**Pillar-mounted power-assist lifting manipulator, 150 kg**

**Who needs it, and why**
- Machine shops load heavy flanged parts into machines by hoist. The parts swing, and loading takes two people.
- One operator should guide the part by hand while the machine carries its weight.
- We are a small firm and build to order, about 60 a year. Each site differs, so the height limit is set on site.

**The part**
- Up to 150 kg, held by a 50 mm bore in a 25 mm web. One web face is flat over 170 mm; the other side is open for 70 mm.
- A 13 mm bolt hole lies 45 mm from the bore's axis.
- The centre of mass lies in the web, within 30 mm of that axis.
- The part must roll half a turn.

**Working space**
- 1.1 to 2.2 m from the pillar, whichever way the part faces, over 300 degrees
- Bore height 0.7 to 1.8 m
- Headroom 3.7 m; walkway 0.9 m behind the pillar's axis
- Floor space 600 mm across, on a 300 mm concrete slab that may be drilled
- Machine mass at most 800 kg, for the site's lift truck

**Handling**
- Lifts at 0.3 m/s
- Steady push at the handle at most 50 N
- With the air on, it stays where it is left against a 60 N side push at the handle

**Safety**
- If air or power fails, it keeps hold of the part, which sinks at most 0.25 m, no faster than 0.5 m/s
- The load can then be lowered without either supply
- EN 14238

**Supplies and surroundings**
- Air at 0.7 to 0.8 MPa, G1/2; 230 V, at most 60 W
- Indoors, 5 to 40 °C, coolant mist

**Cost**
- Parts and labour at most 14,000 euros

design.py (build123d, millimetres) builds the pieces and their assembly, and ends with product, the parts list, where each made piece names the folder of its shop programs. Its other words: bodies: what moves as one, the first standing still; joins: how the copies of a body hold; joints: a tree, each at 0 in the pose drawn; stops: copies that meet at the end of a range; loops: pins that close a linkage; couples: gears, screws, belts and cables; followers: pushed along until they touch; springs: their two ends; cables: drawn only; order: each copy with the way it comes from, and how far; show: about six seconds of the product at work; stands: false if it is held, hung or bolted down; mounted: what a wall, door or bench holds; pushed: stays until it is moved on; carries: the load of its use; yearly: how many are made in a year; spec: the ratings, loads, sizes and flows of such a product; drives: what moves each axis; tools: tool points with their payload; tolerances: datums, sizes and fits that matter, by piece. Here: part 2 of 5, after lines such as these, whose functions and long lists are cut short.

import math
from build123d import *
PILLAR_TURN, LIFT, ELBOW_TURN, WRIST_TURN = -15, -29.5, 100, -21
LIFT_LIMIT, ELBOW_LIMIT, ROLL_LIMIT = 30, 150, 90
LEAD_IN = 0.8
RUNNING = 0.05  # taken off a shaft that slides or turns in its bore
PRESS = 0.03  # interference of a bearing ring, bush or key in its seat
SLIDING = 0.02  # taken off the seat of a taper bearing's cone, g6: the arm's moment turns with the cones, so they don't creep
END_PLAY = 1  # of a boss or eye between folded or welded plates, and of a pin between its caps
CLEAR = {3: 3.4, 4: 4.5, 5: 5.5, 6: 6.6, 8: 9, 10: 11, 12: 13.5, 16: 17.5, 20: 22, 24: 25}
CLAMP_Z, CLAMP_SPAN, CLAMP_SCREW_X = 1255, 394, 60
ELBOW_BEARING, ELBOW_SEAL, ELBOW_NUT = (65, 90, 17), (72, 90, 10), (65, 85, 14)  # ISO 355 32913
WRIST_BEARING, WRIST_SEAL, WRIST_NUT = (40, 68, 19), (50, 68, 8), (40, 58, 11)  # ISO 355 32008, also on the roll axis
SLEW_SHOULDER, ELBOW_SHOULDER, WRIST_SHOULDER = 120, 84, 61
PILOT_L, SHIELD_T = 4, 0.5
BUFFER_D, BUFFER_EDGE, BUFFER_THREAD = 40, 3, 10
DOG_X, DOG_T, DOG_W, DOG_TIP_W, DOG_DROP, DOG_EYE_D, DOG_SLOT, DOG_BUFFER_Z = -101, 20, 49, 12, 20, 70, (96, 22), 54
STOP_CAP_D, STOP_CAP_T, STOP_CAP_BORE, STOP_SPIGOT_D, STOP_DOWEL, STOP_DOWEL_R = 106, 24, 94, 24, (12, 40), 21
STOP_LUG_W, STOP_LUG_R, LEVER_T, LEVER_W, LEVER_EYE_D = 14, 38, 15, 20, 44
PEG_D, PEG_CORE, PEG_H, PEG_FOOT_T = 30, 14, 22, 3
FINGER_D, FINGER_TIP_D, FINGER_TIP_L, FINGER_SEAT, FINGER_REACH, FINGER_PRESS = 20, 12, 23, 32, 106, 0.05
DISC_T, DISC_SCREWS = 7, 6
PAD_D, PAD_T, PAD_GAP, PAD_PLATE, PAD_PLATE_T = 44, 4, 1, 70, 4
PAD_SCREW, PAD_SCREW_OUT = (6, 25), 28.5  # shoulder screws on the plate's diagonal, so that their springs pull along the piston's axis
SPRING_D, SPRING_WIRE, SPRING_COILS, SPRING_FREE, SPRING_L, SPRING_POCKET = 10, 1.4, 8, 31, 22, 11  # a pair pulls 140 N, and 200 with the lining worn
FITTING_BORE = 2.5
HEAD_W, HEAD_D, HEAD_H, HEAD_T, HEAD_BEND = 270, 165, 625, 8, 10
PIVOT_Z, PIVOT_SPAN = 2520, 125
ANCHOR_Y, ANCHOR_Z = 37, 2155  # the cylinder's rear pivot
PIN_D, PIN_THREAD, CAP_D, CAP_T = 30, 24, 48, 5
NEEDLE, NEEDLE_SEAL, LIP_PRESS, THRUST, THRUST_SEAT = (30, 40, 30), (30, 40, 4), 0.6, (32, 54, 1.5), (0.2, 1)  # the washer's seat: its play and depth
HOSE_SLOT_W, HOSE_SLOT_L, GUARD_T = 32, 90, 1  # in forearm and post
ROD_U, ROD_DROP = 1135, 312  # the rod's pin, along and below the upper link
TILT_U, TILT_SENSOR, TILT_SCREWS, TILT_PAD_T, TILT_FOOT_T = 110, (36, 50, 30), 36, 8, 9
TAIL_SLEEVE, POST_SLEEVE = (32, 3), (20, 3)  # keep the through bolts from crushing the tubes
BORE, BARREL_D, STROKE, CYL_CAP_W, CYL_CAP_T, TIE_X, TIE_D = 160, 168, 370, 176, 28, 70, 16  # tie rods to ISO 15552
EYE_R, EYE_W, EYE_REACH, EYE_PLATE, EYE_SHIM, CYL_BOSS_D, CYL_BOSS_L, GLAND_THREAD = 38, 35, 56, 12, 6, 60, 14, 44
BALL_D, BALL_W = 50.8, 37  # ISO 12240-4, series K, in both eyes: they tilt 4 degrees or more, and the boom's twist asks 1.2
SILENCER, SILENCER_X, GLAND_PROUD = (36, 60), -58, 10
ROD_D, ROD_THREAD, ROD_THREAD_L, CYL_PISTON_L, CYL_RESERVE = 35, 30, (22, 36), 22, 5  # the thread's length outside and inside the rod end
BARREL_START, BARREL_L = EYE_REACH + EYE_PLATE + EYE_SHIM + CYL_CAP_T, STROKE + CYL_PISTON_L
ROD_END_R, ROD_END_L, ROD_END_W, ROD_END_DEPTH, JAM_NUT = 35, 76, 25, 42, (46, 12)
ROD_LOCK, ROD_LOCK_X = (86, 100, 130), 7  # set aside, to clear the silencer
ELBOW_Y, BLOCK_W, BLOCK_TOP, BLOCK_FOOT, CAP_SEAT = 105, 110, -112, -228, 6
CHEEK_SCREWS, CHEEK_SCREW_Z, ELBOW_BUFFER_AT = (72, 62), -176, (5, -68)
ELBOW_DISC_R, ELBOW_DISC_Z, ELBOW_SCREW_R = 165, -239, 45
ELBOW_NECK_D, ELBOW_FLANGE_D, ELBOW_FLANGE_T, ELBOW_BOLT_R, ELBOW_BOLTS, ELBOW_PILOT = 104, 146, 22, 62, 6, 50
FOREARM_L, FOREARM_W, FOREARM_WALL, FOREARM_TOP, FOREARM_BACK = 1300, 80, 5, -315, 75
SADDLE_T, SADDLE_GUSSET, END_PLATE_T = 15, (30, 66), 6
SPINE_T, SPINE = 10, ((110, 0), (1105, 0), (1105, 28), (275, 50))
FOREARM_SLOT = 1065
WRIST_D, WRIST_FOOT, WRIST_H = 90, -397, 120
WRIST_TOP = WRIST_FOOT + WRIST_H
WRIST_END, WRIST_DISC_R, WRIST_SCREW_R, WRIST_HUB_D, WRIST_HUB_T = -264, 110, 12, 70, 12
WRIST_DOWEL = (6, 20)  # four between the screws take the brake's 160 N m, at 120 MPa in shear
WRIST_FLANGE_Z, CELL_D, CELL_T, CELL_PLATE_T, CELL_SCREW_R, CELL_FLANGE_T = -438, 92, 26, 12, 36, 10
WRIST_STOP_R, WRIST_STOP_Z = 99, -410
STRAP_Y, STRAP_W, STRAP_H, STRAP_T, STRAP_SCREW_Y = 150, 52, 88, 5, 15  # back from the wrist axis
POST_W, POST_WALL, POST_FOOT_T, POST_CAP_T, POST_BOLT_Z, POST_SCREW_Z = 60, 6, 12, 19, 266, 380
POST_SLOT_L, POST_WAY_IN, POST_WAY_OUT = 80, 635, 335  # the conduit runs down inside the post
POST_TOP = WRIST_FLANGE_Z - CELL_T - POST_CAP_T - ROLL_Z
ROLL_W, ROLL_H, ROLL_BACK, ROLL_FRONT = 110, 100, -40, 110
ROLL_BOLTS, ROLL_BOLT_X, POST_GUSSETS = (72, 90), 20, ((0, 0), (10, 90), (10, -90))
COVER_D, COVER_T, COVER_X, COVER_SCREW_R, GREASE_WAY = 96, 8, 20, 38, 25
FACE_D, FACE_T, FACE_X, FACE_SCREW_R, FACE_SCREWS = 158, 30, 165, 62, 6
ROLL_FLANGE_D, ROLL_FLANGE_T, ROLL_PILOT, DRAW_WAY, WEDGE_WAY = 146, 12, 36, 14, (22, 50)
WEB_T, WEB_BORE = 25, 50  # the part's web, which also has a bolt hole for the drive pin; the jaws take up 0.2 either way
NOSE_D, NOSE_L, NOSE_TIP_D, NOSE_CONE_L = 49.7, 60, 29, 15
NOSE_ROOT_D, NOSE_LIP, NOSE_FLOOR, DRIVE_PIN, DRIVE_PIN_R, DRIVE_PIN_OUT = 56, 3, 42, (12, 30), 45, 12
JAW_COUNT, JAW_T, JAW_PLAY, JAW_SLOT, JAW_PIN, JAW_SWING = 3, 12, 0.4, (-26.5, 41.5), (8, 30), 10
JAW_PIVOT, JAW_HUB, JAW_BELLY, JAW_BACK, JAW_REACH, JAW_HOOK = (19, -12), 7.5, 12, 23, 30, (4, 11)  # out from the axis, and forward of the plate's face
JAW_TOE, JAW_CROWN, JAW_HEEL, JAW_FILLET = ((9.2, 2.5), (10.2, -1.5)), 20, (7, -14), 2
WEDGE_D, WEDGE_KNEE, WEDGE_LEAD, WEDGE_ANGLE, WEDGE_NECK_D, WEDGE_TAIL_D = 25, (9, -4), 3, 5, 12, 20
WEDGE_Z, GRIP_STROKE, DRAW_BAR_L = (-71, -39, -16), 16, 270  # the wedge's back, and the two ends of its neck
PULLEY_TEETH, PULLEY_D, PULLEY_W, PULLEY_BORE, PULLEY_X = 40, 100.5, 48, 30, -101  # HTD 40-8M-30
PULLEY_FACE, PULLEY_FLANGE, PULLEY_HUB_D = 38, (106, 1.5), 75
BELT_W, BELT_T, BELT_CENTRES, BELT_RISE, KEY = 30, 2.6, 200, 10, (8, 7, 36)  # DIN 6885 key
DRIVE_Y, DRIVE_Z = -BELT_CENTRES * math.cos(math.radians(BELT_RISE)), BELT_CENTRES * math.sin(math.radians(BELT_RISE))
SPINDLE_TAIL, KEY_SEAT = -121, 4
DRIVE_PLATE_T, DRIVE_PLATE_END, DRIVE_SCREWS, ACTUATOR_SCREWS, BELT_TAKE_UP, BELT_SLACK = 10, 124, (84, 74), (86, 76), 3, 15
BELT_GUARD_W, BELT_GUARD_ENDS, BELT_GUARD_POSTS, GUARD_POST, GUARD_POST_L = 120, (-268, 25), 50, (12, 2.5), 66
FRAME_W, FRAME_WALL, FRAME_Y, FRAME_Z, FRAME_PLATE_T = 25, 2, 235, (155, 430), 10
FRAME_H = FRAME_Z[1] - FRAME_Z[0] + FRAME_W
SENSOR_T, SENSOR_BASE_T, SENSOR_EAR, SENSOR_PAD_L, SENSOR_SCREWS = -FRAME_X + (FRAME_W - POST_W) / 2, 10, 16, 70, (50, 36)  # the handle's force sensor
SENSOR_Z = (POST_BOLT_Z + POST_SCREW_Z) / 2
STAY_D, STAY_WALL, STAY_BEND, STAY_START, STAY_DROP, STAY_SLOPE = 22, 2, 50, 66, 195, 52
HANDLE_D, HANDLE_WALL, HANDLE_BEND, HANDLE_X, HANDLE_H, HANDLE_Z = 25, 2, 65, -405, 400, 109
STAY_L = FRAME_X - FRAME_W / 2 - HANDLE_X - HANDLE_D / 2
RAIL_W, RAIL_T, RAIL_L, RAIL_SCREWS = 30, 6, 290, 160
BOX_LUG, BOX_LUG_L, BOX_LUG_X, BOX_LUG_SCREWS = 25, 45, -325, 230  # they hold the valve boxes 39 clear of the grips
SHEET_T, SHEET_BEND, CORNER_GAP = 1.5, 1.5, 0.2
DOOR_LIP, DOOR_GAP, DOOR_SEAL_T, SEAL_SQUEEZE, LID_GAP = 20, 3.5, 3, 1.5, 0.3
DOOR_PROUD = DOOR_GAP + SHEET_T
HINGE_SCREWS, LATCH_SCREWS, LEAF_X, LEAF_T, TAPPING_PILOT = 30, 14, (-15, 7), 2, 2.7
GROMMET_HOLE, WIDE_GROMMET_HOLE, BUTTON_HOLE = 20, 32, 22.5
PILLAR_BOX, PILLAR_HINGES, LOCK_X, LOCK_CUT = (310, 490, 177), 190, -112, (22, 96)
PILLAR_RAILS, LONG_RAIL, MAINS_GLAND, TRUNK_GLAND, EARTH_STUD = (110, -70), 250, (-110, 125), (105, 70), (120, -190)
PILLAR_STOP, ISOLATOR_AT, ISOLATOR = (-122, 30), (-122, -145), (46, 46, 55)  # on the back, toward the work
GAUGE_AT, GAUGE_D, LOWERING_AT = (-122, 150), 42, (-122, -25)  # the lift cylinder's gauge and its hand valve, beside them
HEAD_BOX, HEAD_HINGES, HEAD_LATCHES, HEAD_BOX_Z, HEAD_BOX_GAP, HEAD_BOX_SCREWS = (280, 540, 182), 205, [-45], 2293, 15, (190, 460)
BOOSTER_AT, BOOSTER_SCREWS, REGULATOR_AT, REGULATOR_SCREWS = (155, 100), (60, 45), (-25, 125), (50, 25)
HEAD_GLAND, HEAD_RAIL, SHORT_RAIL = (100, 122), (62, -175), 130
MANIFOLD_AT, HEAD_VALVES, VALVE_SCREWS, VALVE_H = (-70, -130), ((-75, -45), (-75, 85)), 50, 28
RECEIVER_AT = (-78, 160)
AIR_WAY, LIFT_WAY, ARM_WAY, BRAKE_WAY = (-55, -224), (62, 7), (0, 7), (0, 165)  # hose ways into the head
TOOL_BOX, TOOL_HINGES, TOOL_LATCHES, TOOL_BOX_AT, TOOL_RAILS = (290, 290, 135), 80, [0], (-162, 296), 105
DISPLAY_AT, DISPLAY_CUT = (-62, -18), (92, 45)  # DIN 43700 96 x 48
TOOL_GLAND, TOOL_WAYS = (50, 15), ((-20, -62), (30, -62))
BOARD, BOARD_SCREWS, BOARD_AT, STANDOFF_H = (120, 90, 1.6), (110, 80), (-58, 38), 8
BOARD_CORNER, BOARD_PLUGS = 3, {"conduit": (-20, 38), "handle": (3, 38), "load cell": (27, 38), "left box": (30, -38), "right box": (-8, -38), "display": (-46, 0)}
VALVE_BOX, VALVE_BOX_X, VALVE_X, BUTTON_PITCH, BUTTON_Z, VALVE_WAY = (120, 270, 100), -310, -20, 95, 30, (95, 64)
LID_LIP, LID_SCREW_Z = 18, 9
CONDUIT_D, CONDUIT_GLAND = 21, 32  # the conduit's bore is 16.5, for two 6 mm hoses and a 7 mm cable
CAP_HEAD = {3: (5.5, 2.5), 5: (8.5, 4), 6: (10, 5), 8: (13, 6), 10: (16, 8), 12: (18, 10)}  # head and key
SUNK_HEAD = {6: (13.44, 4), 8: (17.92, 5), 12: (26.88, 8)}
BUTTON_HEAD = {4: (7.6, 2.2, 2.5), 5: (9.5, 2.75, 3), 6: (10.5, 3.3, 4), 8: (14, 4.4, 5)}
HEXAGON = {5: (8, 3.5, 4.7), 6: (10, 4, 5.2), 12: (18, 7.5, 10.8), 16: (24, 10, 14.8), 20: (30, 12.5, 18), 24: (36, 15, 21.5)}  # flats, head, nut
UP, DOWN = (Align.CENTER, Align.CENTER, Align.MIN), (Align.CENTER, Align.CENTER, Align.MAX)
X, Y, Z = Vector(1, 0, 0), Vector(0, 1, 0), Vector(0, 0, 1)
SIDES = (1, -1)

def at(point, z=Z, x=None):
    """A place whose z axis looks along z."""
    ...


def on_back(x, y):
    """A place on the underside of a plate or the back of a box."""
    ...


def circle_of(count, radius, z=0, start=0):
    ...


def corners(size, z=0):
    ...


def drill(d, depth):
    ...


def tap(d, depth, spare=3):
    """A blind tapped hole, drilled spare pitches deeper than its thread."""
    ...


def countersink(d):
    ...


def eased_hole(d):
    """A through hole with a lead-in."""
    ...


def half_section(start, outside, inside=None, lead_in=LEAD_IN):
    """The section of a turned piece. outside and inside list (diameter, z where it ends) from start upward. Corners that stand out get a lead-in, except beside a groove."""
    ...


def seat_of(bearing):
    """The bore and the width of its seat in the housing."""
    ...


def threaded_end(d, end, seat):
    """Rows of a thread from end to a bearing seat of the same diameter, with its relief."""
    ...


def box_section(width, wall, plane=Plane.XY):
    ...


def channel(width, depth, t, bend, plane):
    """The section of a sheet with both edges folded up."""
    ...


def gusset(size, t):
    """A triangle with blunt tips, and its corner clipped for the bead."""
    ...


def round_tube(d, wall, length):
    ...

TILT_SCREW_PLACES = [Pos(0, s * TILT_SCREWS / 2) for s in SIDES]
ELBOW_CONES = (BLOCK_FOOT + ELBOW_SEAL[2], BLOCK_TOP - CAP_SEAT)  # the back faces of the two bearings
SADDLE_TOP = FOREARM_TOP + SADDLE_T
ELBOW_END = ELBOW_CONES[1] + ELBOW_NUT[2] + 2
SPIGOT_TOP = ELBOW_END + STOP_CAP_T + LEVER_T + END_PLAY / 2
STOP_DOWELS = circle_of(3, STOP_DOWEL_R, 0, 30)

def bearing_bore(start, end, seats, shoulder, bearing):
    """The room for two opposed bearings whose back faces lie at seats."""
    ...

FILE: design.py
def make_elbow_spindle():
    with BuildPart() as spindle:
        revolve(half_section(SADDLE_TOP - PILOT_L, [(ELBOW_PILOT - RUNNING, SADDLE_TOP), (ELBOW_FLANGE_D, SADDLE_TOP + ELBOW_FLANGE_T), (ELBOW_NECK_D, ELBOW_DISC_Z), (ELBOW_SEAL[0], ELBOW_CONES[0]),
                                                    (ELBOW_BEARING[0] - SLIDING, ELBOW_CONES[1] - 1), *threaded_end(ELBOW_NUT[0], ELBOW_END, ELBOW_CONES[1] - 1), (STOP_SPIGOT_D - RUNNING, SPIGOT_TOP)]), Axis.Z)
        with Locations(circle_of(ELBOW_BOLTS, ELBOW_BOLT_R, SADDLE_TOP + ELBOW_FLANGE_T, 30)):
            drill(CLEAR[12], ELBOW_FLANGE_T)
        with Locations(circle_of(DISC_SCREWS, ELBOW_SCREW_R, ELBOW_DISC_Z)):
            tap(6, 13)
        with Locations([Pos(0, 0, ELBOW_END) * p for p in STOP_DOWELS]):
            drill(STOP_DOWEL[0], STOP_DOWEL[1] / 2 + 2)
        with Locations((0, 0, SPIGOT_TOP)):
            tap(12, PIN_THREAD)
    return spindle.part


def make_elbow_disc():
    with BuildPart() as disc:
        Cylinder(ELBOW_DISC_R, DISC_T, align=UP)
        Hole(ELBOW_SEAL[0] / 2 + 0.25)
        with Locations(circle_of(DISC_SCREWS, ELBOW_SCREW_R, DISC_T)):
            countersink(6)
    return disc.part


def make_stop_cap():
    """Dowelled to the spindle's end. Its skirt covers the bearing, and its lug meets the stop lever"""
    top = STOP_CAP_T + LEVER_T
    with BuildPart() as cap:
        revolve(half_section(BLOCK_TOP + END_PLAY - ELBOW_END, [(STOP_CAP_D, top)], [(STOP_CAP_BORE, 0), (STOP_SPIGOT_D, top)]), Axis.Z)
        with BuildSketch(Plane.XY.offset(STOP_CAP_T)):
            Circle(STOP_CAP_D)
            with Locations((0, STOP_LUG_R)):
                Rectangle(STOP_LUG_W, STOP_CAP_D, align=(Align.CENTER, Align.MIN), mode=Mode.SUBTRACT)
        extrude(amount=LEVER_T, mode=Mode.SUBTRACT)
        with Locations([Pos(0, 0, STOP_CAP_T) * p for p in STOP_DOWELS]):
            eased_hole(STOP_DOWEL[0])
    return cap.part


def make_stop_lever():
    """Turns on the spindle's spigot; its tail lies between two buffers on the cheeks, and gives 13 mm under 10 kN"""
    reach = ELBOW_Y - ELBOW_BUFFER_AT[0]
    neck, hip = (Vector(-STOP_LUG_W / 2, r).rotate(Axis.Z, ELBOW_LIMIT - 180) for r in (STOP_LUG_R - 2, STOP_CAP_D / 2 + 2))
    half = [(neck.X, 0), (neck.X, neck.Y), (hip.X, hip.Y), (LEVER_W / 2, reach - BUFFER_D / 2), (LEVER_W / 2, reach + LEVER_T)]
    with BuildPart() as lever:
        with BuildSketch():
            Polygon(*half, *[(-x, y) for x, y in half[::-1]], align=None)
            Circle(LEVER_EYE_D / 2)
            Circle(STOP_SPIGOT_D / 2 + 0.15, mode=Mode.SUBTRACT)
        extrude(amount=LEVER_T)
    return lever.part


# ---------------------------------------------------------------- Forearm and wrist

WRIST_CONES = (WRIST_FOOT + WRIST_SEAL[2], WRIST_TOP)
WRIST_DOWELS = circle_of(4, WRIST_SCREW_R, 0, 45)


def make_forearm_tube():
    with BuildPart() as tube:
        extrude(box_section(FOREARM_W, FOREARM_WALL, Plane.XZ.offset(FOREARM_BACK)), -FOREARM_BACK - FOREARM_L)
        with Locations((0, FOREARM_L)):
            Hole(WRIST_D / 2)
        with BuildSketch():
            with Locations((0, FOREARM_SLOT)):
                SlotOverall(HOSE_SLOT_L, HOSE_SLOT_W, rotation=90)
        extrude(amount=-FOREARM_W, mode=Mode.SUBTRACT)
        with Locations([(0, s * ELBOW_BOLT_R, FOREARM_W / 2) for s in SIDES]):
            drill(CLEAR[12], FOREARM_WALL)  # drill, tap and screw run out of the saddle into these
        with Locations([at((s * FOREARM_W / 2, FOREARM_L - STRAP_Y + k * STRAP_SCREW_Y, 0), X * s) for s in SIDES for k in SIDES]):
            drill(5, FOREARM_WALL)
    return tube.part


def make_stop_peg():
    with BuildPart() as peg:
        revolve(half_section(0, [(PEG_D, PEG_FOOT_T), (PEG_CORE - RUNNING, PEG_FOOT_T + PEG_H)]), Axis.Z)
    return peg.part


def make_forearm_saddle():
    with BuildPart() as saddle:
        revolve(half_section(0, [(ELBOW_FLANGE_D, SADDLE_T)], [(ELBOW_PILOT, SADDLE_T)]), Axis.Z)
        with Locations(circle_of(ELBOW_BOLTS, ELBOW_BOLT_R, 0, 30)):
            Hole(12 / 2)
    return saddle.part


def make_saddle_gusset():
    return gusset(SADDLE_GUSSET, SPINE_T)


def make_forearm_spine():
    with BuildPart() as spine:
        with BuildSketch():
            Polygon(*SPINE, (SPINE[0][0], SPINE_T / 2), align=None)
        extrude(amount=SPINE_T)
    return spine.part


def make_forearm_end():
    with BuildPart() as plate:
        with BuildSketch():
            RectangleRounded(FOREARM_W, FOREARM_W, 2 * FOREARM_WALL)
        extrude(amount=END_PLATE_T)
        Hole(CONDUIT_GLAND / 2)
    return plate.part


def make_wrist_housing():
    seat, width = seat_of(WRIST_BEARING)
    with BuildPart() as housing:
        revolve(half_section(WRIST_FOOT, [(WRIST_D, WRIST_TOP)], [(seat, WRIST_CONES[0] + width), (WRIST_SHOULDER, WRIST_CONES[1] - width), (seat, WRIST_TOP)]), Axis.Z)
        with Locations(at((0, WRIST_D / 2, WRIST_FOOT + WRIST_H / 2), Y)):
            drill(6, (WRIST_D - WRIST_SHOULDER) / 2 + 1)
    return housing.part


def make_wrist_spindle():
    neck = WRIST_SEAL[0]
    with BuildPart() as spindle:
        revolve(half_section(WRIST_FLANGE_Z, [(CELL_D, WRIST_FLANGE_Z + CELL_PLATE_T), (neck, WRIST_CONES[0]), (WRIST_BEARING[0] - SLIDING, WRIST_TOP - 1),
                                              *threaded_end(WRIST_NUT[0], WRIST_END, WRIST_TOP - 1)]), Axis.Z)
        with Locations(circle_of(4, CELL_SCREW_R, WRIST_FLANGE_Z + CELL_PLATE_T, 45)):
            drill(CLEAR[8], CELL_PLATE_T)
        with Locations(circle_of(4, WRIST_SCREW_R, WRIST_END)):
            tap(6, 14)
        with Locations([Pos(0, 0, WRIST_END) * p for p in WRIST_DOWELS]):
            drill(WRIST_DOWEL[0], WRIST_DOWEL[1] - DISC_T + 2)
        with Locations(at((-neck / 2, 0, WRIST_STOP_Z), -X)):
            drill(FINGER_D, FINGER_SEAT + 2)
    return spindle.part


def make_stop_finger():
    """z is measured from the wrist axis."""
    with BuildPart() as finger:
        revolve(half_section(WRIST_SEAL[0] / 2 - FINGER_SEAT, [(FINGER_D + FINGER_PRESS, WRIST_SEAL[0] / 2), (FINGER_D + 2, FINGER_REACH - FINGER_TIP_L), (FINGER_TIP_D, FINGER_REACH)], lead_in=0.5), Axis.Z)
    return finger.part


def make_wrist_disc():
    with BuildPart() as disc:
        Cylinder(WRIST_DISC_R, DISC_T, align=UP)
        with Locations(circle_of(4, WRIST_SCREW_R)):
            Hole(CLEAR[6] / 2)
        with Locations(WRIST_DOWELS):
            Hole(WRIST_DOWEL[0] / 2)
    return disc.part


def make_wrist_hub():
    """Clamps the disc, and keeps its dowels in."""
    with BuildPart() as hub:
        revolve(half_section(0, [(WRIST_HUB_D, WRIST_HUB_T)]), Axis.Z)
        with Locations(circle_of(4, WRIST_SCREW_R)):
            Hole(CLEAR[6] / 2)
    return hub.part


# ---------------------------------------------------------------- Post and tool

POST_FOOT = ROLL_H / 2 + POST_FOOT_T
ROLL_CONES = (ROLL_BACK, ROLL_FRONT - WRIST_SEAL[2])
ROLL_BOLT_PLACES = [Pos(ROLL_BOLT_X, 0) * p for p in corners(ROLL_BOLTS)]
KEY_X, BELT_X, DRIVE_PLATE_X = PULLEY_X + PULLEY_W / 2, PULLEY_X + PULLEY_FACE / 2, ROLL_BACK - DRIVE_PLATE_T
ALONG_BELT = Rot(0, 0, -BELT_RISE)
GUARD_POSTS = [Pos(-BELT_CENTRES / 2, s * BELT_GUARD_POSTS / 2) for s in SIDES]
DRIVE_PLATE_SCREWS = [on_back(0, 0) * p for p in corners(DRIVE_SCREWS)]
ACTUATOR_SCREW_PLACES = [on_back(DRIVE_Y, DRIVE_Z) * p for p in corners(ACTUATOR_SCREWS)]
COVER_PLACE = at((ROLL_W / 2, 0, COVER_X), X, Z)
JAW_TURNS = circle_of(JAW_COUNT, 0, FACE_X, 90)
JAW_PIVOTS = [p * at((JAW_PIVOT[0], 0, JAW_PIVOT[1]), -Y, X) for p in JAW_TURNS]
SENSOR_SCREW_PLACES = [Pos(SENSOR_Z, 0) * p for p in corners(SENSOR_SCREWS)]


def make_post_cap():
    """Its screws come from above, through the load cell's lower flange, clear of the weld."""
    with BuildPart() as cap:
        Cylinder(CELL_D / 2, POST_CAP_T, align=UP)
        with Locations(circle_of(4, CELL_SCREW_R, POST_CAP_T)):
            tap(8, 13, spare=2)
    return cap.part


def make_post_tube():
    with BuildPart() as tube:
        extrude(box_section(POST_W, POST_WALL, Plane.XY.offset(POST_FOOT)), POST_TOP - POST_FOOT)
        with Locations(at((0, 0, POST_BOLT_Z), X)):
            Hole(POST_SLEEVE[0] / 2)
        with Locations(at((-POST_W / 2, 0, POST_SCREW_Z), -X)):
            drill(6, POST_WALL)
        with BuildSketch(Plane((-POST_W / 2, 0, POST_WAY_IN), Z, X), Plane((0, -POST_W / 2, POST_WAY_OUT), Z, Y)):
            SlotOverall(POST_SLOT_L, HOSE_SLOT_W)
        extrude(amount=POST_WALL, mode=Mode.SUBTRACT)
    return tube.part


def make_post_sleeve():
    return round_tube(*POST_SLEEVE, POST_W)


def make_post_foot():
    with BuildPart() as foot:
        with BuildSketch():
            with Locations((ROLL_BOLT_X, 0)):
                RectangleRounded(2 * (ROLL_BOLT_X - ROLL_BACK), ROLL_W, 8)
        extrude(amount=POST_FOOT_T)
        with Locations(ROLL_BOLT_PLACES):
            Hole(CLEAR[10] / 2)
    return foot.part


def make_roll_block():
    """z is the roll axis, y is up."""
    with BuildPart() as block:
        with Locations((0, 0, ROLL_BACK)):
            Box(ROLL_W, ROLL_H, ROLL_FRONT - ROLL_BACK, align=UP)
        revolve(bearing_bore(ROLL_BACK, ROLL_FRONT, ROLL_CONES, WRIST_SHOULDER, WRIST_BEARING), Axis.Z, mode=Mode.SUBTRACT)
        with Locations([at((0, ROLL_H / 2, 0), Y, Z) * p for p in ROLL_BOLT_PLACES]):
            tap(10, 20)
        with Locations([at((0, 0, ROLL_BACK), -Z, X) * p for p in corners(DRIVE_SCREWS)]):
            tap(6, 12)
        with Locations(COVER_PLACE):
            drill(GREASE_WAY, ROLL_W / 2)
            with Locations(circle_of(4, COVER_SCREW_R)):
                tap(6, 11)
    return block.part


def make_roll_cover():
    """Closes the way by which the bearings are packed, and carries their nipple."""
    with BuildPart() as cover:
        Cylinder(COVER_D / 2, COVER_T, align=UP)
        Hole(6 / 2)
        with Locations(circle_of(4, COVER_SCREW_R)):
            Hole(CLEAR[6] / 2)
    return cover.part


def make_roll_spindle():
    back, pulley_seat = FACE_X - FACE_T, PULLEY_X + PULLEY_W
    with BuildPart() as spindle:
        revolve(half_section(SPINDLE_TAIL, [*threaded_end(PULLEY_BORE, SPINDLE_TAIL, PULLEY_X + 1), (PULLEY_BORE - RUNNING / 2, pulley_seat),
                                            *threaded_end(WRIST_NUT[0], pulley_seat, ROLL_BACK + 1), (WRIST_BEARING[0] - SLIDING, ROLL_CONES[1]), (WRIST_SEAL[0], back - ROLL_FLANGE_T),
                                            (ROLL_FLANGE_D, back)], [(DRAW_WAY, back - WEDGE_WAY[1]), (WEDGE_WAY[0], back - PILOT_L - 1), (ROLL_PILOT, back)]), Axis.Z)
        with Locations(circle_of(FACE_SCREWS, FACE_SCREW_R, back)):
            drill(8, ROLL_FLANGE_T)
        with BuildSketch(Plane((0, PULLEY_BORE / 2 - KEY_SEAT, KEY_X), x_dir=Z, z_dir=Y)):
            SlotOverall(KEY[2], KEY[0] - PRESS)
        extrude(amount=KEY[1], mode=Mode.SUBTRACT)
    return spindle.part


def make_face_plate():
    """The jaws clamp the part's web against it; the nose is pressed in from behind, up to a lip."""
    with BuildPart() as plate:
        revolve(half_section(FACE_X - FACE_T, [(FACE_D, FACE_X)], [(NOSE_ROOT_D, FACE_X - NOSE_LIP), (WEB_BORE, FACE_X)], lead_in=0.5), Axis.Z)
        with Locations((0, DRIVE_PIN_R, FACE_X)):
            drill(DRIVE_PIN[0], DRIVE_PIN[1] - DRIVE_PIN_OUT + 2)
        with Locations(circle_of(FACE_SCREWS, FACE_SCREW_R, FACE_X)):
            countersink(8)
    return plate.part


def make_grip_nose():
    """Its cone finds the part's bore from 10 mm aside. The jaws swing in its slots, on pins that the face plate shuts in."""
    back, tip = FACE_X - FACE_T, FACE_X + NOSE_L
    with BuildPart() as nose:
        revolve(half_section(back - PILOT_L, [(ROLL_PILOT - RUNNING, back + 0.5), (NOSE_ROOT_D + PRESS, FACE_X - NOSE_LIP), (NOSE_D, tip)], [(WEDGE_D, FACE_X + NOSE_FLOOR), (0, tip)], lead_in=0.5), Axis.Z)
        with BuildSketch(Plane.XZ):
            Polygon((NOSE_D / 2, tip - NOSE_CONE_L), (NOSE_D / 2, tip), (NOSE_TIP_D / 2, tip), align=None)
        revolve(axis=Axis.Z, mode=Mode.SUBTRACT)
        with BuildSketch(*[Plane(p * at((WEDGE_KNEE[0], 0, sum(JAW_SLOT) / 2), X, Z)) for p in JAW_TURNS]):
            SlotOverall(JAW_SLOT[1] - JAW_SLOT[0], JAW_T + JAW_PLAY)
        extrude(amount=NOSE_ROOT_D / 2, mode=Mode.SUBTRACT)
        with Locations(JAW_PIVOTS):
            Hole((JAW_PIN[0] - PRESS) / 2)
    return nose.part


def make_grip_wedge():
    """Three flats: their steep lead swings the jaws out, and their long slope clamps and locks itself. Drawn back, its shoulder takes the jaws' heels and swings them in"""
    (back, neck, shoulder), (r, knee) = WEDGE_Z, WEDGE_KNEE
    tip, high = knee + WEDGE_LEAD, r + (knee - shoulder) * math.tan(math.radians(WEDGE_ANGLE))
    with BuildPart() as wedge:
        revolve(half_section(back, [(WEDGE_TAIL_D, neck), (WEDGE_NECK_D, shoulder), (WEDGE_D - RUNNING, tip)]), Axis.Z)
        with BuildSketch(*[Plane(p * at((0, 0, 0), -Y, X)) for p in circle_of(JAW_COUNT, 0, 0, 90)]):
            Polygon((high, shoulder), (WEDGE_D, shoulder), (WEDGE_D, tip), (r - WEDGE_LEAD, tip), (r, knee), align=None)
        extrude(amount=WEDGE_D / 2, both=True, mode=Mode.SUBTRACT)
        with Locations(at((0, 0, back), -Z)):
            tap(12, PIN_THREAD, spare=2)
    return wedge.part


def jaw_outline():
    """Each corner and its radius, as the jaw clamps: x is out from the roll axis, y forward of the plate."""
    (x, y), (toe, instep), (lip, brow) = JAW_PIVOT, JAW_TOE, JAW_HOOK
    rear, waist = y - JAW_HUB, y + JAW_PIN[0] / 2
    return [(JAW_HEEL, 0.5), ((JAW_HEEL[0] + 1, rear), 0.5), ((x + JAW_HUB, rear), 6), ((x + JAW_HUB, waist), JAW_FILLET), ((JAW_BACK, waist + x + JAW_HUB - JAW_BACK), JAW_FILLET),
            ((JAW_BACK, WEB_T), JAW_FILLET), ((JAW_REACH, WEB_T), 0.5), ((JAW_REACH, WEB_T + lip), JAW_FILLET), ((x, WEB_T + brow), JAW_FILLET), ((JAW_BELLY, WEB_T + brow), JAW_FILLET),
            (toe, JAW_CROWN), (instep, 0.5), ((JAW_BELLY, sum(instep) - JAW_BELLY), JAW_FILLET), ((JAW_BELLY, JAW_HEEL[1] - 1), JAW_FILLET)]


def make_grip_jaw():
    """A hook that pulls the web onto the face plate with 8 kN as it swings out"""
    outline = jaw_outline()
    with BuildPart() as jaw:
        with BuildSketch() as profile:
            Polygon(*[corner for corner, _ in outline], align=None)
            for corner, radius in outline:
                fillet(profile.vertices().sort_by_distance(corner)[0], radius)
        extrude(amount=JAW_T / 2, both=True)
        with Locations(JAW_PIVOT):
            Hole((JAW_PIN[0] + RUNNING) / 2)
    return jaw.part


def make_drive_plate():
    """Holds the actuator beside the roll block; it slides in to take the belt over the flanges, and out to tension it."""
    travel = ALONG_BELT * Pos((BELT_SLACK - BELT_TAKE_UP) / 2, 0)
    with BuildPart() as plate:
        with BuildSketch() as outline:
            half, end = ROLL_H / 2, DRIVE_PLATE_END / 2
            Polygon((ROLL_W / 2, -half), (ROLL_W / 2, half), (-ROLL_W / 2, half), (DRIVE_Y + end, DRIVE_Z + end), (DRIVE_Y - end, DRIVE_Z + end),
                    (DRIVE_Y - end, DRIVE_Z - end), (DRIVE_Y + end, DRIVE_Z - end), (-ROLL_W / 2, -half), align=None)
            fillet(outline.vertices(), 6)
            with Locations([Pos(DRIVE_Y, DRIVE_Z) * p * travel for p in corners(ACTUATOR_SCREWS)]):
                SlotCenterToCenter(BELT_SLACK + BELT_TAKE_UP, CLEAR[8], mode=Mode.SUBTRACT)
            with Locations(Pos(DRIVE_Y, DRIVE_Z) * travel):
                SlotCenterToCenter(BELT_SLACK + BELT_TAKE_UP, PULLEY_BORE + 14, mode=Mode.SUBTRACT)
        extrude(amount=DRIVE_PLATE_T)
        Hole(WRIST_BEARING[1] / 2 + 1)
        with Locations(DRIVE_PLATE_SCREWS):
            countersink(6)
        with Locations([ALONG_BELT * p for p in GUARD_POSTS]):
            Hole(6 / 2)
    return plate.part


def make_guard_post():
    return round_tube(*GUARD_POST, GUARD_POST_L)


def make_belt_guard():
    """Covers both nips, and slides off past the grip cylinder's hub. x runs along the belt from the roll axis"""
    far, near = BELT_GUARD_ENDS
    with BuildPart() as guard:
        add(tray(-2 * far, BELT_GUARD_W, SHEET_T + GUARD_POST_L - 1))
        split(bisect_by=Plane.YZ.offset(near), keep=Keep.BOTTOM)
        with BuildSketch():
            SlotCenterPoint((near, 0), (0, 0), 2 * PULLEY_BORE + 6)
        extrude(amount=SHEET_T, mode=Mode.SUBTRACT)
        with Locations(GUARD_POSTS):
            Hole(CLEAR[6] / 2)
    return guard.part


def frame_tube(length):
    with BuildPart() as tube:
        extrude(box_section(FRAME_W, FRAME_WALL), length / 2, both=True)
    return tube.part


def make_frame_upright():
    return frame_tube(FRAME_H)


def make_frame_bar():
    return frame_tube(2 * FRAME_Y - FRAME_W)


def make_frame_plate():
    """Hangs the frame on the handle's force sensor. x is measured up from the roll axis."""
    with BuildPart() as plate:
        with BuildSketch():
            with Locations((sum(FRAME_Z) / 2, 0)):
                RectangleRounded(FRAME_H, POST_W, 5)
        extrude(amount=FRAME_PLATE_T)
        with Locations(SENSOR_SCREW_PLACES):
            Hole(CLEAR[8] / 2)
    return plate.part


STAY_PATH = [(0, 0), (STAY_START, 0), (STAY_START + STAY_DROP / math.tan(math.radians(STAY_SLOPE)), -STAY_DROP), (STAY_L, -STAY_DROP)]
HANDLE_PATH = [(0, HANDLE_H / 2), (FRAME_Y, HANDLE_H / 2), (FRAME_Y, -HANDLE_H / 2), (0, -HANDLE_H / 2)]


def bent_tube(points, bend, d, wall):
    with BuildPart() as tube:
        with BuildLine() as path:
            FilletPolyline(*points, radius=bend)
        with BuildSketch(Plane(points[0], z_dir=X)):
            Circle(d / 2)
            Circle(d / 2 - wall, mode=Mode.SUBTRACT)
        sweep(path=path.line)
    return tube.part


def make_stay():
    return bent_tube(STAY_PATH, STAY_BEND, STAY_D, STAY_WALL)


def make_handle_half():
    return bent_tube(HANDLE_PATH, HANDLE_BEND, HANDLE_D, HANDLE_WALL)


def make_box_rail():
    with BuildPart() as rail:
        with BuildSketch():
            RectangleRounded(RAIL_L, RAIL_W, 4)
        extrude(amount=RAIL_T)
        with GridLocations(RAIL_SCREWS, 0, 2, 1):
            Hole(6 / 2)
    return rail.part


def make_box_lug():
    with BuildPart() as bar:
        with Locations((0, (BOX_LUG_L - BOX_LUG) / 2)):
            Box(BOX_LUG, BOX_LUG_L, BOX_LUG)
        with Locations((0, 0, BOX_LUG / 2)):
            tap(6, 10)
    return bar.part


# ---------------------------------------------------------------- Enclosures

def tray(width, height, depth):
    """A back with four walls folded up, which meet at their inner corners."""
    edge, corner = SHEET_T + SHEET_BEND, SHEET_T + CORNER_GAP
    with BuildPart() as pan:
        extrude(channel(width, depth, SHEET_T, SHEET_BEND, Plane.XZ), height / 2 - edge, both=True)
        extrude(channel(height, depth, SHEET_T, SHEET_BEND, Plane.YZ), width / 2 - edge, both=True)
        with BuildSketch(Plane.XY.offset(edge)):
            with GridLocations(width - SHEET_T, 0, 2, 1):
                Rectangle(SHEET_T, height - 2 * corner)
            with GridLocations(0, height - SHEET_T, 1, 2):
                Rectangle(width - 2 * corner, SHEET_T)
        extrude(amount=depth - edge)
    return pan.part


def on_side(box, side, y, z):
    """A place on the outside of a box's right (1) or left (-1) wall; its x looks toward the door."""
    return at((side * box[0] / 2, y, z), X * side, Z)


def on_end(box, side, x, z):
    """A place on the outside of a box's roof (1) or floor (-1)."""
    return at((x, side * box[1] / 2, z), Y * side, X)


def inside(place):
    """The same place, on the other face of the sheet."""
    return place * Pos(0, 0, -SHEET_T) * Rot(180, 0, 0)


def door_place(box):
    return Pos(0, 0, box[2] + DOOR_SEAL_T + SHEET_T) * Rot(180, 0, 0)


def fitting_place(box, side, y):
    """Where a hinge or latch crosses the edge of the door."""
    return on_side(box, side, y, box[2] + DOOR_SEAL_T + SHEET_T - DOOR_LIP)


def fitting_screws(box, hinges, latches, leaf):
    """The screws of two hinges and the latches, on the box (leaf 0) or the door (leaf 1)."""
    fittings = [(fitting_place(box, 1, s * hinges), HINGE_SCREWS) for s in SIDES] + [(fitting_place(box, -1, y), LATCH_SCREWS) for y in latches]
    return [place * Pos(LEAF_X[leaf], s * span / 2, leaf * DOOR_PROUD) for place, span in fittings for s in SIDES]


def pierce(d, places):
    with Locations(places):
        drill(d, SHEET_T)

def door(box, hinges, latches):
    with BuildPart() as leaf:
        add(tray(box[0] + 2 * DOOR_PROUD, box[1] + 2 * DOOR_PROUD, DOOR_LIP))
        pierce(TAPPING_PILOT, [door_place(box).inverse() * p for p in fitting_screws(box, hinges, latches, 1)])
    return leaf.part


def rail_screws(x, y, length):
    return [on_back(x + s * (length / 2 - 10), y) for s in SIDES]


LOCK_CAM_Z = PILLAR_BOX[2] - 9
DOOR_STUD = Pos(EARTH_STUD[0], -EARTH_STUD[1])  # for the door's earth strap
PILLAR_BOX_SCREWS = [on_back(sx * CLAMP_SCREW_X, sy * CLAMP_SPAN / 2) for sx in SIDES for sy in SIDES]
PILLAR_RAIL_SCREWS = [p for y in PILLAR_RAILS for p in rail_screws(0, y, LONG_RAIL)]
PILLAR_GLANDS = [on_end(PILLAR_BOX, -1, *MAINS_GLAND), on_end(PILLAR_BOX, 1, *TRUNK_GLAND)]


def make_pillar_cabinet():
    with BuildPart() as cabinet:
        add(tray(*PILLAR_BOX))
        pierce(CLEAR[8], PILLAR_BOX_SCREWS)
        pierce(CLEAR[5], [*PILLAR_RAIL_SCREWS, on_back(*EARTH_STUD)])
        pierce(BUTTON_HOLE, [on_back(*p) for p in (PILLAR_STOP, ISOLATOR_AT, GAUGE_AT, LOWERING_AT)])
        pierce(20.5, PILLAR_GLANDS[0])
        pierce(CONDUIT_GLAND + 0.5, PILLAR_GLANDS[1])
        pierce(TAPPING_PILOT, fitting_screws(PILLAR_BOX, PILLAR_HINGES, [], 0))
        with Locations(on_side(PILLAR_BOX, -1, 0, LOCK_CAM_Z)):
            Box(4, 40, SHEET_T, align=DOWN, mode=Mode.SUBTRACT)  # the lock's cam turns into this slot
    return cabinet.part


def make_pillar_door():
    with BuildPart() as leaf:
        add(door(PILLAR_BOX, PILLAR_HINGES, []))
        with Locations((LOCK_X, 0)):
            Box(*LOCK_CUT, SHEET_T, align=UP, mode=Mode.SUBTRACT)
        pierce(5, DOOR_STUD * Pos(0, 0, SHEET_T))
    return leaf.part


BOOSTER_WALL, REGULATOR_WALL = on_side(HEAD_BOX, 1, *BOOSTER_AT), on_side(HEAD_BOX, 1, *REGULATOR_AT)
HEAD_WALL_SCREWS = [BOOSTER_WALL * p for p in corners(BOOSTER_SCREWS)] + [REGULATOR_WALL * p for p in corners(REGULATOR_SCREWS)]
HEAD_VALVE_SCREWS = [on_back(x + s * VALVE_SCREWS / 2, y) for x, y in (MANIFOLD_AT, RECEIVER_AT, *HEAD_VALVES) for s in SIDES]
HEAD_WAYS = [on_back(*p) for p in (AIR_WAY, LIFT_WAY, BRAKE_WAY)]
SLEW_BRAKE_WAY = on_end(HEAD_BOX, -1, -50, 62)


def make_head_cabinet():
    with BuildPart() as cabinet:
        add(tray(*HEAD_BOX))
        pierce(CLEAR[8], corners(HEAD_BOX_SCREWS, SHEET_T))
        pierce(CLEAR[5], HEAD_WALL_SCREWS + rail_screws(*HEAD_RAIL, SHORT_RAIL))
        pierce(CLEAR[4], HEAD_VALVE_SCREWS)
        pierce(WIDE_GROMMET_HOLE, HEAD_WAYS)
        pierce(GROMMET_HOLE, SLEW_BRAKE_WAY)
        pierce(CONDUIT_GLAND + 0.5, [on_end(HEAD_BOX, -1, *HEAD_GLAND), on_back(*ARM_WAY)])
        pierce(TAPPING_PILOT, fitting_screws(HEAD_BOX, HEAD_HINGES, HEAD_LATCHES, 0))
    return cabinet.part


def make_head_door():
    return door(HEAD_BOX, HEAD_HINGES, HEAD_LATCHES)


TOOL_BOX_SCREWS = corners((RAIL_SCREWS, 2 * TOOL_RAILS), SHEET_T)
BOARD_PLACES = [Pos(*BOARD_AT) * p for p in corners(BOARD_SCREWS)]


def make_tool_box():
    with BuildPart() as box:
        add(tray(*TOOL_BOX))
        pierce(CLEAR[6], TOOL_BOX_SCREWS)
        pierce(4.2, [p * Pos(0, 0, SHEET_T) for p in BOARD_PLACES])
        pierce(WIDE_GROMMET_HOLE, [on_back(*p) for p in TOOL_WAYS])
        pierce(CONDUIT_GLAND + 0.5, on_back(*TOOL_GLAND))
        pierce(TAPPING_PILOT, fitting_screws(TOOL_BOX, TOOL_HINGES, TOOL_LATCHES, 0))
    return box.part


def make_tool_door():
    with BuildPart() as leaf:
        add(door(TOOL_BOX, TOOL_HINGES, TOOL_LATCHES))
        with Locations((DISPLAY_AT[0], -DISPLAY_AT[1])):
            Box(*DISPLAY_CUT, SHEET_T, align=UP, mode=Mode.SUBTRACT)
    return leaf.part


VALVE_BOX_SCREWS = [at((VALVE_BOX_X - BOX_LUG_X, s * BOX_LUG_SCREWS / 2, SHEET_T), Z, X * s) for s in SIDES]
BOX_VALVE_SCREWS = [on_back(VALVE_X, s * VALVE_SCREWS / 2) for s in SIDES]
BUTTON_PLACES = [on_side(VALVE_BOX, 1, k * BUTTON_PITCH, BUTTON_Z) for k in (1, 0, -1)]
VALVE_WAYS = [on_side(VALVE_BOX, -1, s * VALVE_WAY[0], VALVE_WAY[1]) for s in SIDES]
LID_PROUD = LID_GAP + SHEET_T
LID_PLACE = Pos(0, 0, VALVE_BOX[2] + SHEET_T + SHEET_BEND) * Rot(180, 0, 0)
LID_SCREWS = [on_end(VALVE_BOX, s, 0, VALVE_BOX[2] - LID_SCREW_Z) for s in SIDES]


def make_valve_box():
    with BuildPart() as box:
        add(tray(*VALVE_BOX))
        pierce(CLEAR[6], VALVE_BOX_SCREWS)
        pierce(CLEAR[4], BOX_VALVE_SCREWS)
        pierce(BUTTON_HOLE, BUTTON_PLACES)
        pierce(WIDE_GROMMET_HOLE, VALVE_WAYS)
        pierce(TAPPING_PILOT, LID_SCREWS)
    return box.part


def make_valve_lid():
    with BuildPart() as lid:
        add(tray(VALVE_BOX[0] + 2 * LID_PROUD, VALVE_BOX[1] + 2 * LID_PROUD, LID_LIP))
        pierce(4, [LID_PLACE.inverse() * p * Pos(0, 0, LID_PROUD) for p in LID_SCREWS])
    return lid.part


def make_tool_board():
    """Reads the load cell, the handle's sensor and the buttons, drives the tool's valves and talks to the controller"""
    with BuildPart() as board:
        with BuildSketch():
            RectangleRounded(*BOARD[:2], BOARD_CORNER)
        extrude(amount=BOARD[2])
        with Locations(corners(BOARD_SCREWS)):
            Hole(3.2 / 2)
    return board.part


# ---------------------------------------------------------------- Standard parts

def shank(d, length, head):
    """The section of a screw; head lists its points from the shank round to the axis."""
    with BuildSketch(Plane.XZ) as section:
        tip = min(0.6, 0.12 * d)
        Polygon((0, -length), (d / 2 - tip, -length), (d / 2, tip - length), *head, align=None)
    return section.sketch


def hexagon(flats, z):
    with BuildSketch(Plane.XY.offset(z)) as outline:
        RegularPolygon(flats / 2, 6, major_radius=False)
    return outline.sketch


def cap_screw(d, length):
    head, key = CAP_HEAD[d]
    with BuildPart() as screw:
        revolve(shank(d, length, [(d / 2, 0), (head / 2, 0), (head / 2, 0.9 * d), (head / 2 - 0.1 * d, d), (0, d)]), Axis.Z)
        extrude(hexagon(key, d), -0.55 * d, mode=Mode.SUBTRACT)
    return screw.part


def sunk_screw(d, length):
    head, key = SUNK_HEAD[d]
    with BuildPart() as screw:
        revolve(shank(d, length, [(d / 2, (d - head) / 2), (head / 2, 0), (0, 0)]), Axis.Z)
        extrude(hexagon(key, 0), -0.44 * d, mode=Mode.SUBTRACT)
    return screw.part


def button_screw(d, length):
    head, high, key = BUTTON_HEAD[d]
    with BuildPart() as screw:
        revolve(shank(d, length, [(d / 2, 0), (head / 2, 0), (head / 2, 0.15 * high), (0.42 * head, 0.5 * high), (0.22 * head, high), (0, high)]), Axis.Z)
        extrude(hexagon(key, high), -0.6 * high, mode=Mode.SUBTRACT)
    return screw.part


def tapping_screw(d=3.5, length=6.5, head=6.6, high=2.9):
    with BuildPart() as screw:
        with BuildSketch(Plane.XZ):
            Polygon((0, -length), (0.1 * d, -length), (d / 2, 0.8 * d - length), (d / 2, 0), (head / 2, 0), (head / 2, 0.6 * high), (0.34 * head, high), (0, high), align=None)
        revolve(axis=Axis.Z)
        with BuildSketch(Plane.XY.offset(high)):
            Rectangle(d, d / 4)
            Rectangle(d / 4, d)
        extrude(amount=-high / 2, mode=Mode.SUBTRACT)
    return screw.part


def hex_bolt(d, length):
    flats, high, _ = HEXAGON[d]
    with BuildPart() as bolt:
        revolve(shank(d, length, [(d / 2, 0), (0, 0)]), Axis.Z)
        extrude(hexagon(flats, 0), high)
    return bolt.part


def nut(d, flats=None, high=None):
    with BuildPart() as piece:
        extrude(hexagon(flats or HEXAGON[d][0], 0), high or HEXAGON[d][2])
        Hole(d / 2)
    return piece.part


def nylon_nut(d):
    flats, _, high = HEXAGON[d]
    with BuildPart() as piece:
        extrude(hexagon(flats, 0), high)
        with Locations((0, 0, high)):
            Cone(0.47 * flats, 0.4 * flats, 0.3 * d, align=UP)
        Hole(d / 2)
    return piece.part


def ring(bore, outside, width):
    with BuildPart() as piece:
        Cylinder(outside / 2, width, align=UP)
        Hole(bore / 2)
    return piece.part


def stud(d, length):
    with BuildPart() as rod:
        revolve(shank(d, length, [(d / 2, 0), (0, 0)]), Axis.Z)
    return rod.part


def make_door_stud(d=5, length=12):
    with BuildPart() as rod:
        Cylinder(d / 2, length, align=UP)
        chamfer(rod.edges().sort_by(Axis.Z)[-1], 0.6)
    return rod.part


def dowel(d, length):
    return turned(0, [(d, length)], lead_in=d / 10)


def turned(start, outside, inside=None, lead_in=LEAD_IN):
    with BuildPart() as piece:
        revolve(half_section(start, outside, inside, lead_in), Axis.Z)
    return piece.part


def taper_bearing(bore, outside, width):
    """Cup, and cone with its rollers. The cone's back face is at z = 0."""
    wall, race = (outside - bore) / 2, 0.22 * width
    wide, narrow, rib = outside / 2 - 0.14 * wall, outside / 2 - 0.32 * wall, bore / 2 + wall / 2
    with BuildPart() as cup:
        with BuildSketch(Plane.XZ):
            Polygon((wide, race), (outside / 2, race), (outside / 2, width - 1), (outside / 2 - 1, width), (narrow, width), align=None)
        revolve(axis=Axis.Z)
    with BuildPart() as cone:
        with BuildSketch(Plane.XZ):
            Polygon((bore / 2 + 1, 0), (rib, 0), (rib, race), (wide - RUNNING, race), (narrow - RUNNING, width), (bore / 2, width), (bore / 2, 1), align=None)
        revolve(axis=Axis.Z)
    return cup.part, cone.part


def lip_seal(bore, outside, width):
    with BuildPart() as seal:
        with BuildSketch(Plane.XZ):
            Polygon((bore / 2 + 1, 0), (outside / 2, 0), (outside / 2, width - 1), (outside / 2 - 2, width - 1), (outside / 2 - 2, 2), (bore / 2 + 3, 2),
                    (bore / 2 + 3, width - 2), (bore / 2, width - 2), (bore / 2, width - 3), align=None)
        revolve(axis=Axis.Z)
    return seal.part


def needle_bearing(bore, outside, width):
    return turned(0, [(outside, width)], [(bore, width)])


def needle_seal(bore, outside, width):
    """Drawn free: the pin spreads its lip."""
    with BuildPart() as seal:
        with BuildSketch(Plane.XZ):
            Polygon((bore / 2 + 1, 0), (outside / 2, 0), (outside / 2, width), (bore / 2 + 2.5, width), (bore / 2 + 2.5, 1.5), (bore / 2 + 1.5, 1.5),
                    (bore / 2 + 0.5, width - 0.5), (bore / 2 - LIP_PRESS, width - 1), align=None)
        revolve(axis=Axis.Z)
    return seal.part


def locknut(thread, outside, width):
    with BuildPart() as piece:
        with BuildSketch(Plane.XZ):
            Polygon((thread / 2, 0), (outside / 2 - 3, 0), (outside / 2, 3), (outside / 2, width), (thread / 2, width), align=None)
        revolve(axis=Axis.Z)
        with Locations(circle_of(4, outside / 2)):
            Box(6, 7, width, align=UP, mode=Mode.SUBTRACT)
    return piece.part


def make_bearing_shield():
    """Clamped under the locknut; its rim runs on the cup's face."""
    bore, outside, _ = WRIST_BEARING
    return turned(-4, [(outside - 1, SHIELD_T)], [(outside - 1 - 2 * SHIELD_T, 0), (bore + 0.2, SHIELD_T)], lead_in=0.1)


def make_dog_buffer():
    with BuildPart() as buffer:
        Cylinder(BUFFER_D / 2, (HEAD_D - DOG_W) / 2 - HEAD_T, align=UP)
        chamfer(buffer.edges().filter_by(GeomType.CIRCLE), BUFFER_EDGE)
        add(stud(8, BUFFER_THREAD))
    return buffer.part


def make_lever_buffer():
    length = (BLOCK_W - LEVER_W) / 2
    return turned(-length, [(BUFFER_D, 0)], [(0, -BUFFER_THREAD), (8, 0)])


def gland(thread, cable, length=8):
    with BuildPart() as piece:
        revolve(half_section(-length, [(thread, 0), (thread + 4, 22), (thread, 28)]), Axis.Z)
        extrude(hexagon(thread + 5, 0), 6)
        Hole(cable / 2 + 0.3)
    return piece.part


def grommet(hole):
    """Its groove lies from z = 0 down through the sheet."""
    return turned(-SHEET_T - 2, [(hole + 3, -SHEET_T), (hole, 0), (hole + 5, 2)], [(hole - 4, 2)], lead_in=0.5)


def edge_guard(length, wall):
    """Lines a hose slot that lies along x, from z = 0 down through the wall"""
    with BuildPart() as guard:
        with BuildSketch(Plane.XY, Plane.XY.offset(-wall - GUARD_T)):
            SlotOverall(length + 3 * GUARD_T, HOSE_SLOT_W + 3 * GUARD_T)
        extrude(amount=GUARD_T)
        with BuildSketch():
            SlotOverall(length, HOSE_SLOT_W)
        extrude(amount=-wall)
        with BuildSketch():
            SlotOverall(length - 2 * GUARD_T, HOSE_SLOT_W - 2 * GUARD_T)
        extrude(amount=2 * wall, both=True, mode=Mode.SUBTRACT)
    return guard.part


def round_ring(bore, cord):
    with BuildPart() as piece:
        Torus((bore + cord) / 2, cord / 2)
    return piece.part


def make_pad_screw():
    """z = 0 is its shoulder."""
    d, length = PAD_SCREW
    with BuildPart() as screw:
        revolve(shank(5, PAD_PLATE_T, [(5 / 2, 0), (d / 2, 0), (d / 2, length), (SPRING_D / 2, length), (SPRING_D / 2, length + 4.5), (0, length + 4.5)]), Axis.Z)
        extrude(hexagon(3, length + 4.5), -3, mode=Mode.SUBTRACT)
    return screw.part


def make_port_plug():
    with BuildPart() as plug:
        revolve(half_section(-4, [(5, 0), (8, 3)], lead_in=0.4), Axis.Z)
        extrude(hexagon(2.5, 3), -2.5, mode=Mode.SUBTRACT)
    return plug.part


def make_grease_nipple():
    with BuildPart() as nipple:
        revolve(half_section(-6, [(6, 3), (4.5, 7), (6.5, 12)], lead_in=1), Axis.Z)
        extrude(hexagon(7, 0), 3)
    return nipple.part


def make_key():
    with BuildPart() as key:
        with BuildSketch():
            SlotOverall(KEY[2], KEY[0])
        extrude(amount=KEY[1])
    return key.part


def make_air_fitting():
    """A push-in elbow; the tube leaves along x."""
    with BuildPart() as fitting:
        revolve(half_section(-5, [(5, 0), (10, 18)], lead_in=0.5), Axis.Z)
        with Locations(at((0, 0, 12), X)):
            Cylinder(5.5, 18, align=UP)
        with Locations(at((18, 0, 12), X), at((0, 0, -5), -Z)):
            drill(FITTING_BORE, 18)
    return fitting.part


# ---------------------------------------------------------------- Lift cylinder, along z from its rear pivot

TIE_PLACES = corners((2 * TIE_X, 2 * TIE_X))
BARREL_END = BARREL_START + BARREL_L
GLAND_SEAT = BARREL_END + CYL_CAP_T + CYL_BOSS_L
ROD_LOCK_PORT = at((0, ROD_LOCK[1] / 2, BARREL_END + CYL_CAP_T + 95), Y)
ROD_PIN = Vector(0, 0, PIVOT_Z) + Vector(0, ROD_U, -ROD_DROP).rotate(Axis.X, LIFT)
CYLINDER_PIVOT = Vector(0, ANCHOR_Y, ANCHOR_Z)
CYLINDER_SPAN = (ROD_PIN - CYLINDER_PIVOT).length
PORT_D, PORT_DEPTH, PORT_PITCH, PORT_WAY = 20.96, 12, 1.814, 15  # G1/2
CYLINDER_PORTS = [at((0, CYL_CAP_W / 2, BARREL_START - CYL_CAP_T / 2), Y, X), Pos(SILENCER_X, 0, BARREL_END + CYL_CAP_T)]


def cylinder_plate(z, t):
    with BuildPart() as plate:
        with BuildSketch(Plane.XY.offset(z)):
            RectangleRounded(CYL_CAP_W, CYL_CAP_W, 14)
            with Locations(TIE_PLACES):
                Circle(TIE_D / 2, mode=Mode.SUBTRACT)
        extrude(amount=t)
    return plate.part


def make_eye_ball():
    """z is along the pin."""
    with BuildPart() as ball:
        Sphere(BALL_D / 2)
        Cylinder(BALL_D, BALL_W, mode=Mode.INTERSECT)
        Hole(PIN_D / 2)
    return ball.part


def ball_seat():
    with BuildPart() as seat:
        Sphere((BALL_D + RUNNING) / 2, rotation=(0, 90, 0))
    return seat.part


def make_cylinder_eye():
    with BuildPart() as eye:
        add(cylinder_plate(EYE_REACH, EYE_PLATE))
        with BuildSketch(Plane.YZ):
            Circle(EYE_R)
            Rectangle(2 * EYE_R, EYE_REACH, align=(Align.CENTER, Align.MIN))
        extrude(amount=EYE_W / 2, both=True)
        add(ball_seat(), mode=Mode.SUBTRACT)
    return eye.part


def make_cylinder_rear_cap():
    with BuildPart() as cap:
        add(cylinder_plate(BARREL_START - CYL_CAP_T, CYL_CAP_T))
        with Locations(CYLINDER_PORTS[0]):
            drill(PORT_D, PORT_DEPTH + 3)
            drill(PORT_WAY, CYL_CAP_W / 2)
        with Locations((0, 0, BARREL_START)):
            drill(ROD_D, CYL_CAP_T - 6)
    return cap.part


def make_cylinder_front_cap():
    with BuildPart() as cap:
        add(cylinder_plate(BARREL_END, CYL_CAP_T))
        with Locations(CYLINDER_PORTS[1]):
            drill(PORT_D, PORT_DEPTH + 3)
            drill(PORT_WAY, CYL_CAP_T)
        with Locations((0, 0, BARREL_END + CYL_CAP_T)):
            Cylinder(CYL_BOSS_D / 2, CYL_BOSS_L, align=UP)
        with Locations(at((0, 0, BARREL_END), -Z)):
            drill(GLAND_THREAD, CYL_CAP_T + CYL_BOSS_L)
    return cap.part


def make_cylinder_gland():
    return turned(GLAND_SEAT - CYL_BOSS_L, [(GLAND_THREAD, GLAND_SEAT), (GLAND_THREAD + 6, GLAND_SEAT + GLAND_PROUD)], [(ROD_D + RUNNING, GLAND_SEAT + GLAND_PROUD)], lead_in=1)


def make_rod_lock():
    """Sits on the front cap. Without air it grips the rod against extending, and lets it slide back"""
    width, high, long = ROD_LOCK
    foot = BARREL_END + CYL_CAP_T
    with BuildPart() as lock:
        with BuildSketch(Plane.XY.offset(foot)):
            with Locations((ROD_LOCK_X, 0)):
                RectangleRounded(width, high, 6)
        extrude(amount=long)
        with Locations(ROD_LOCK_PORT):
            Cylinder(5, 14, align=UP)
        with Locations(at((0, 0, foot), -Z)):
            drill(CYL_BOSS_D + 1, CYL_BOSS_L + GLAND_PROUD + 1)
            drill(ROD_D + RUNNING, long)
    return lock.part


def make_tie_rod():
    with BuildPart() as rod:
        with Locations((0, 0, EYE_REACH)):
            Cylinder(TIE_D / 2, BARREL_END + CYL_CAP_T + 15 - EYE_REACH, align=UP)
        extrude(hexagon(HEXAGON[TIE_D][0], BARREL_END + CYL_CAP_T), 12)
    return rod.part


def make_cylinder_rod():
    piston, neck = BARREL_START + CYL_RESERVE, CYLINDER_SPAN - ROD_END_L
    return turned(piston, [(BORE - RUNNING, piston + CYL_PISTON_L), (ROD_D, neck - ROD_THREAD_L[0]), (ROD_THREAD, neck + ROD_THREAD_L[1])])


def make_rod_end():
    with BuildPart() as eye:
        with BuildSketch(Plane.YZ):
            Circle(ROD_END_R)
        extrude(amount=ROD_END_W / 2, both=True)
        with Locations((0, 0, -ROD_END_L)):
            Cylinder(JAM_NUT[0] / 2 - 2, ROD_END_L - ROD_END_R + 8, align=UP)
        add(ball_seat(), mode=Mode.SUBTRACT)
        with Locations(at((0, 0, -ROD_END_L), -Z)):
            drill(ROD_THREAD, ROD_END_DEPTH)
    return eye.part


LIFT_HOSE_Z, PILOT_Z, TAPPING_AT = 14, (31, 42), (-15, 8)


def make_blocking_valve():
    """Screws into the port. Its hose, two pilots and the gauge's line leave along x, and the first pilot leads on along y to the rod lock; the throttle's sealed screw looks away from the hose."""
    with BuildPart() as valve:
        revolve(half_section(-PORT_DEPTH, [(PORT_D, 0), (34, 48)]), Axis.Z)
        with Locations(at((0, 0, LIFT_HOSE_Z), X)):
            Cylinder(10, 68)
        with Locations([at((0, 0, z), X) for z in PILOT_Z]):
            Cylinder(5, 26, align=UP)
        with Locations(at((0, 0, PILOT_Z[0]), Y)):
            Cylinder(5, 26, align=UP)
        with Locations(at((0, *TAPPING_AT), X)):
            Cylinder(4, 26, align=UP)
    return valve.part


def make_silencer():
    return turned(-PORT_DEPTH, [(PORT_D, 0), (SILENCER[0] - 6, SILENCER[1] / 3), SILENCER], lead_in=2)


def make_tilt_sensor():
    with BuildPart() as sensor:
        with BuildSketch():
            RectangleRounded(*TILT_SENSOR[:2], 6)
        extrude(amount=TILT_SENSOR[2])
        with Locations([Pos(0, 0, TILT_SENSOR[2]) * p for p in TILT_SCREW_PLACES]):
            CounterBoreHole(CLEAR[5] / 2, 5, TILT_SENSOR[2] - TILT_FOOT_T)
    return sensor.part


# ---------------------------------------------------------------- Tool drives, along z forward

def make_pulley():
    with BuildPart() as pulley:
        with BuildSketch():
            Circle(PULLEY_D / 2)
            with PolarLocations(PULLEY_D / 2 - 0.9, PULLEY_TEETH):
                Circle(2.6, mode=Mode.SUBTRACT)
        extrude(amount=PULLEY_FACE)
        with Locations((0, 0, 0), (0, 0, PULLEY_FACE - PULLEY_FLANGE[1])):
            Cylinder(PULLEY_FLANGE[0] / 2, PULLEY_FLANGE[1], align=UP)
        Cylinder(PULLEY_HUB_D / 2, PULLEY_W, align=UP)
        Hole(PULLEY_BORE / 2)
        Box(KEY[0], PULLEY_BORE / 2 + KEY[1] - KEY_SEAT + 0.3, PULLEY_W, align=(Align.CENTER, Align.MIN, Align.MIN), mode=Mode.SUBTRACT)
    return pulley.part
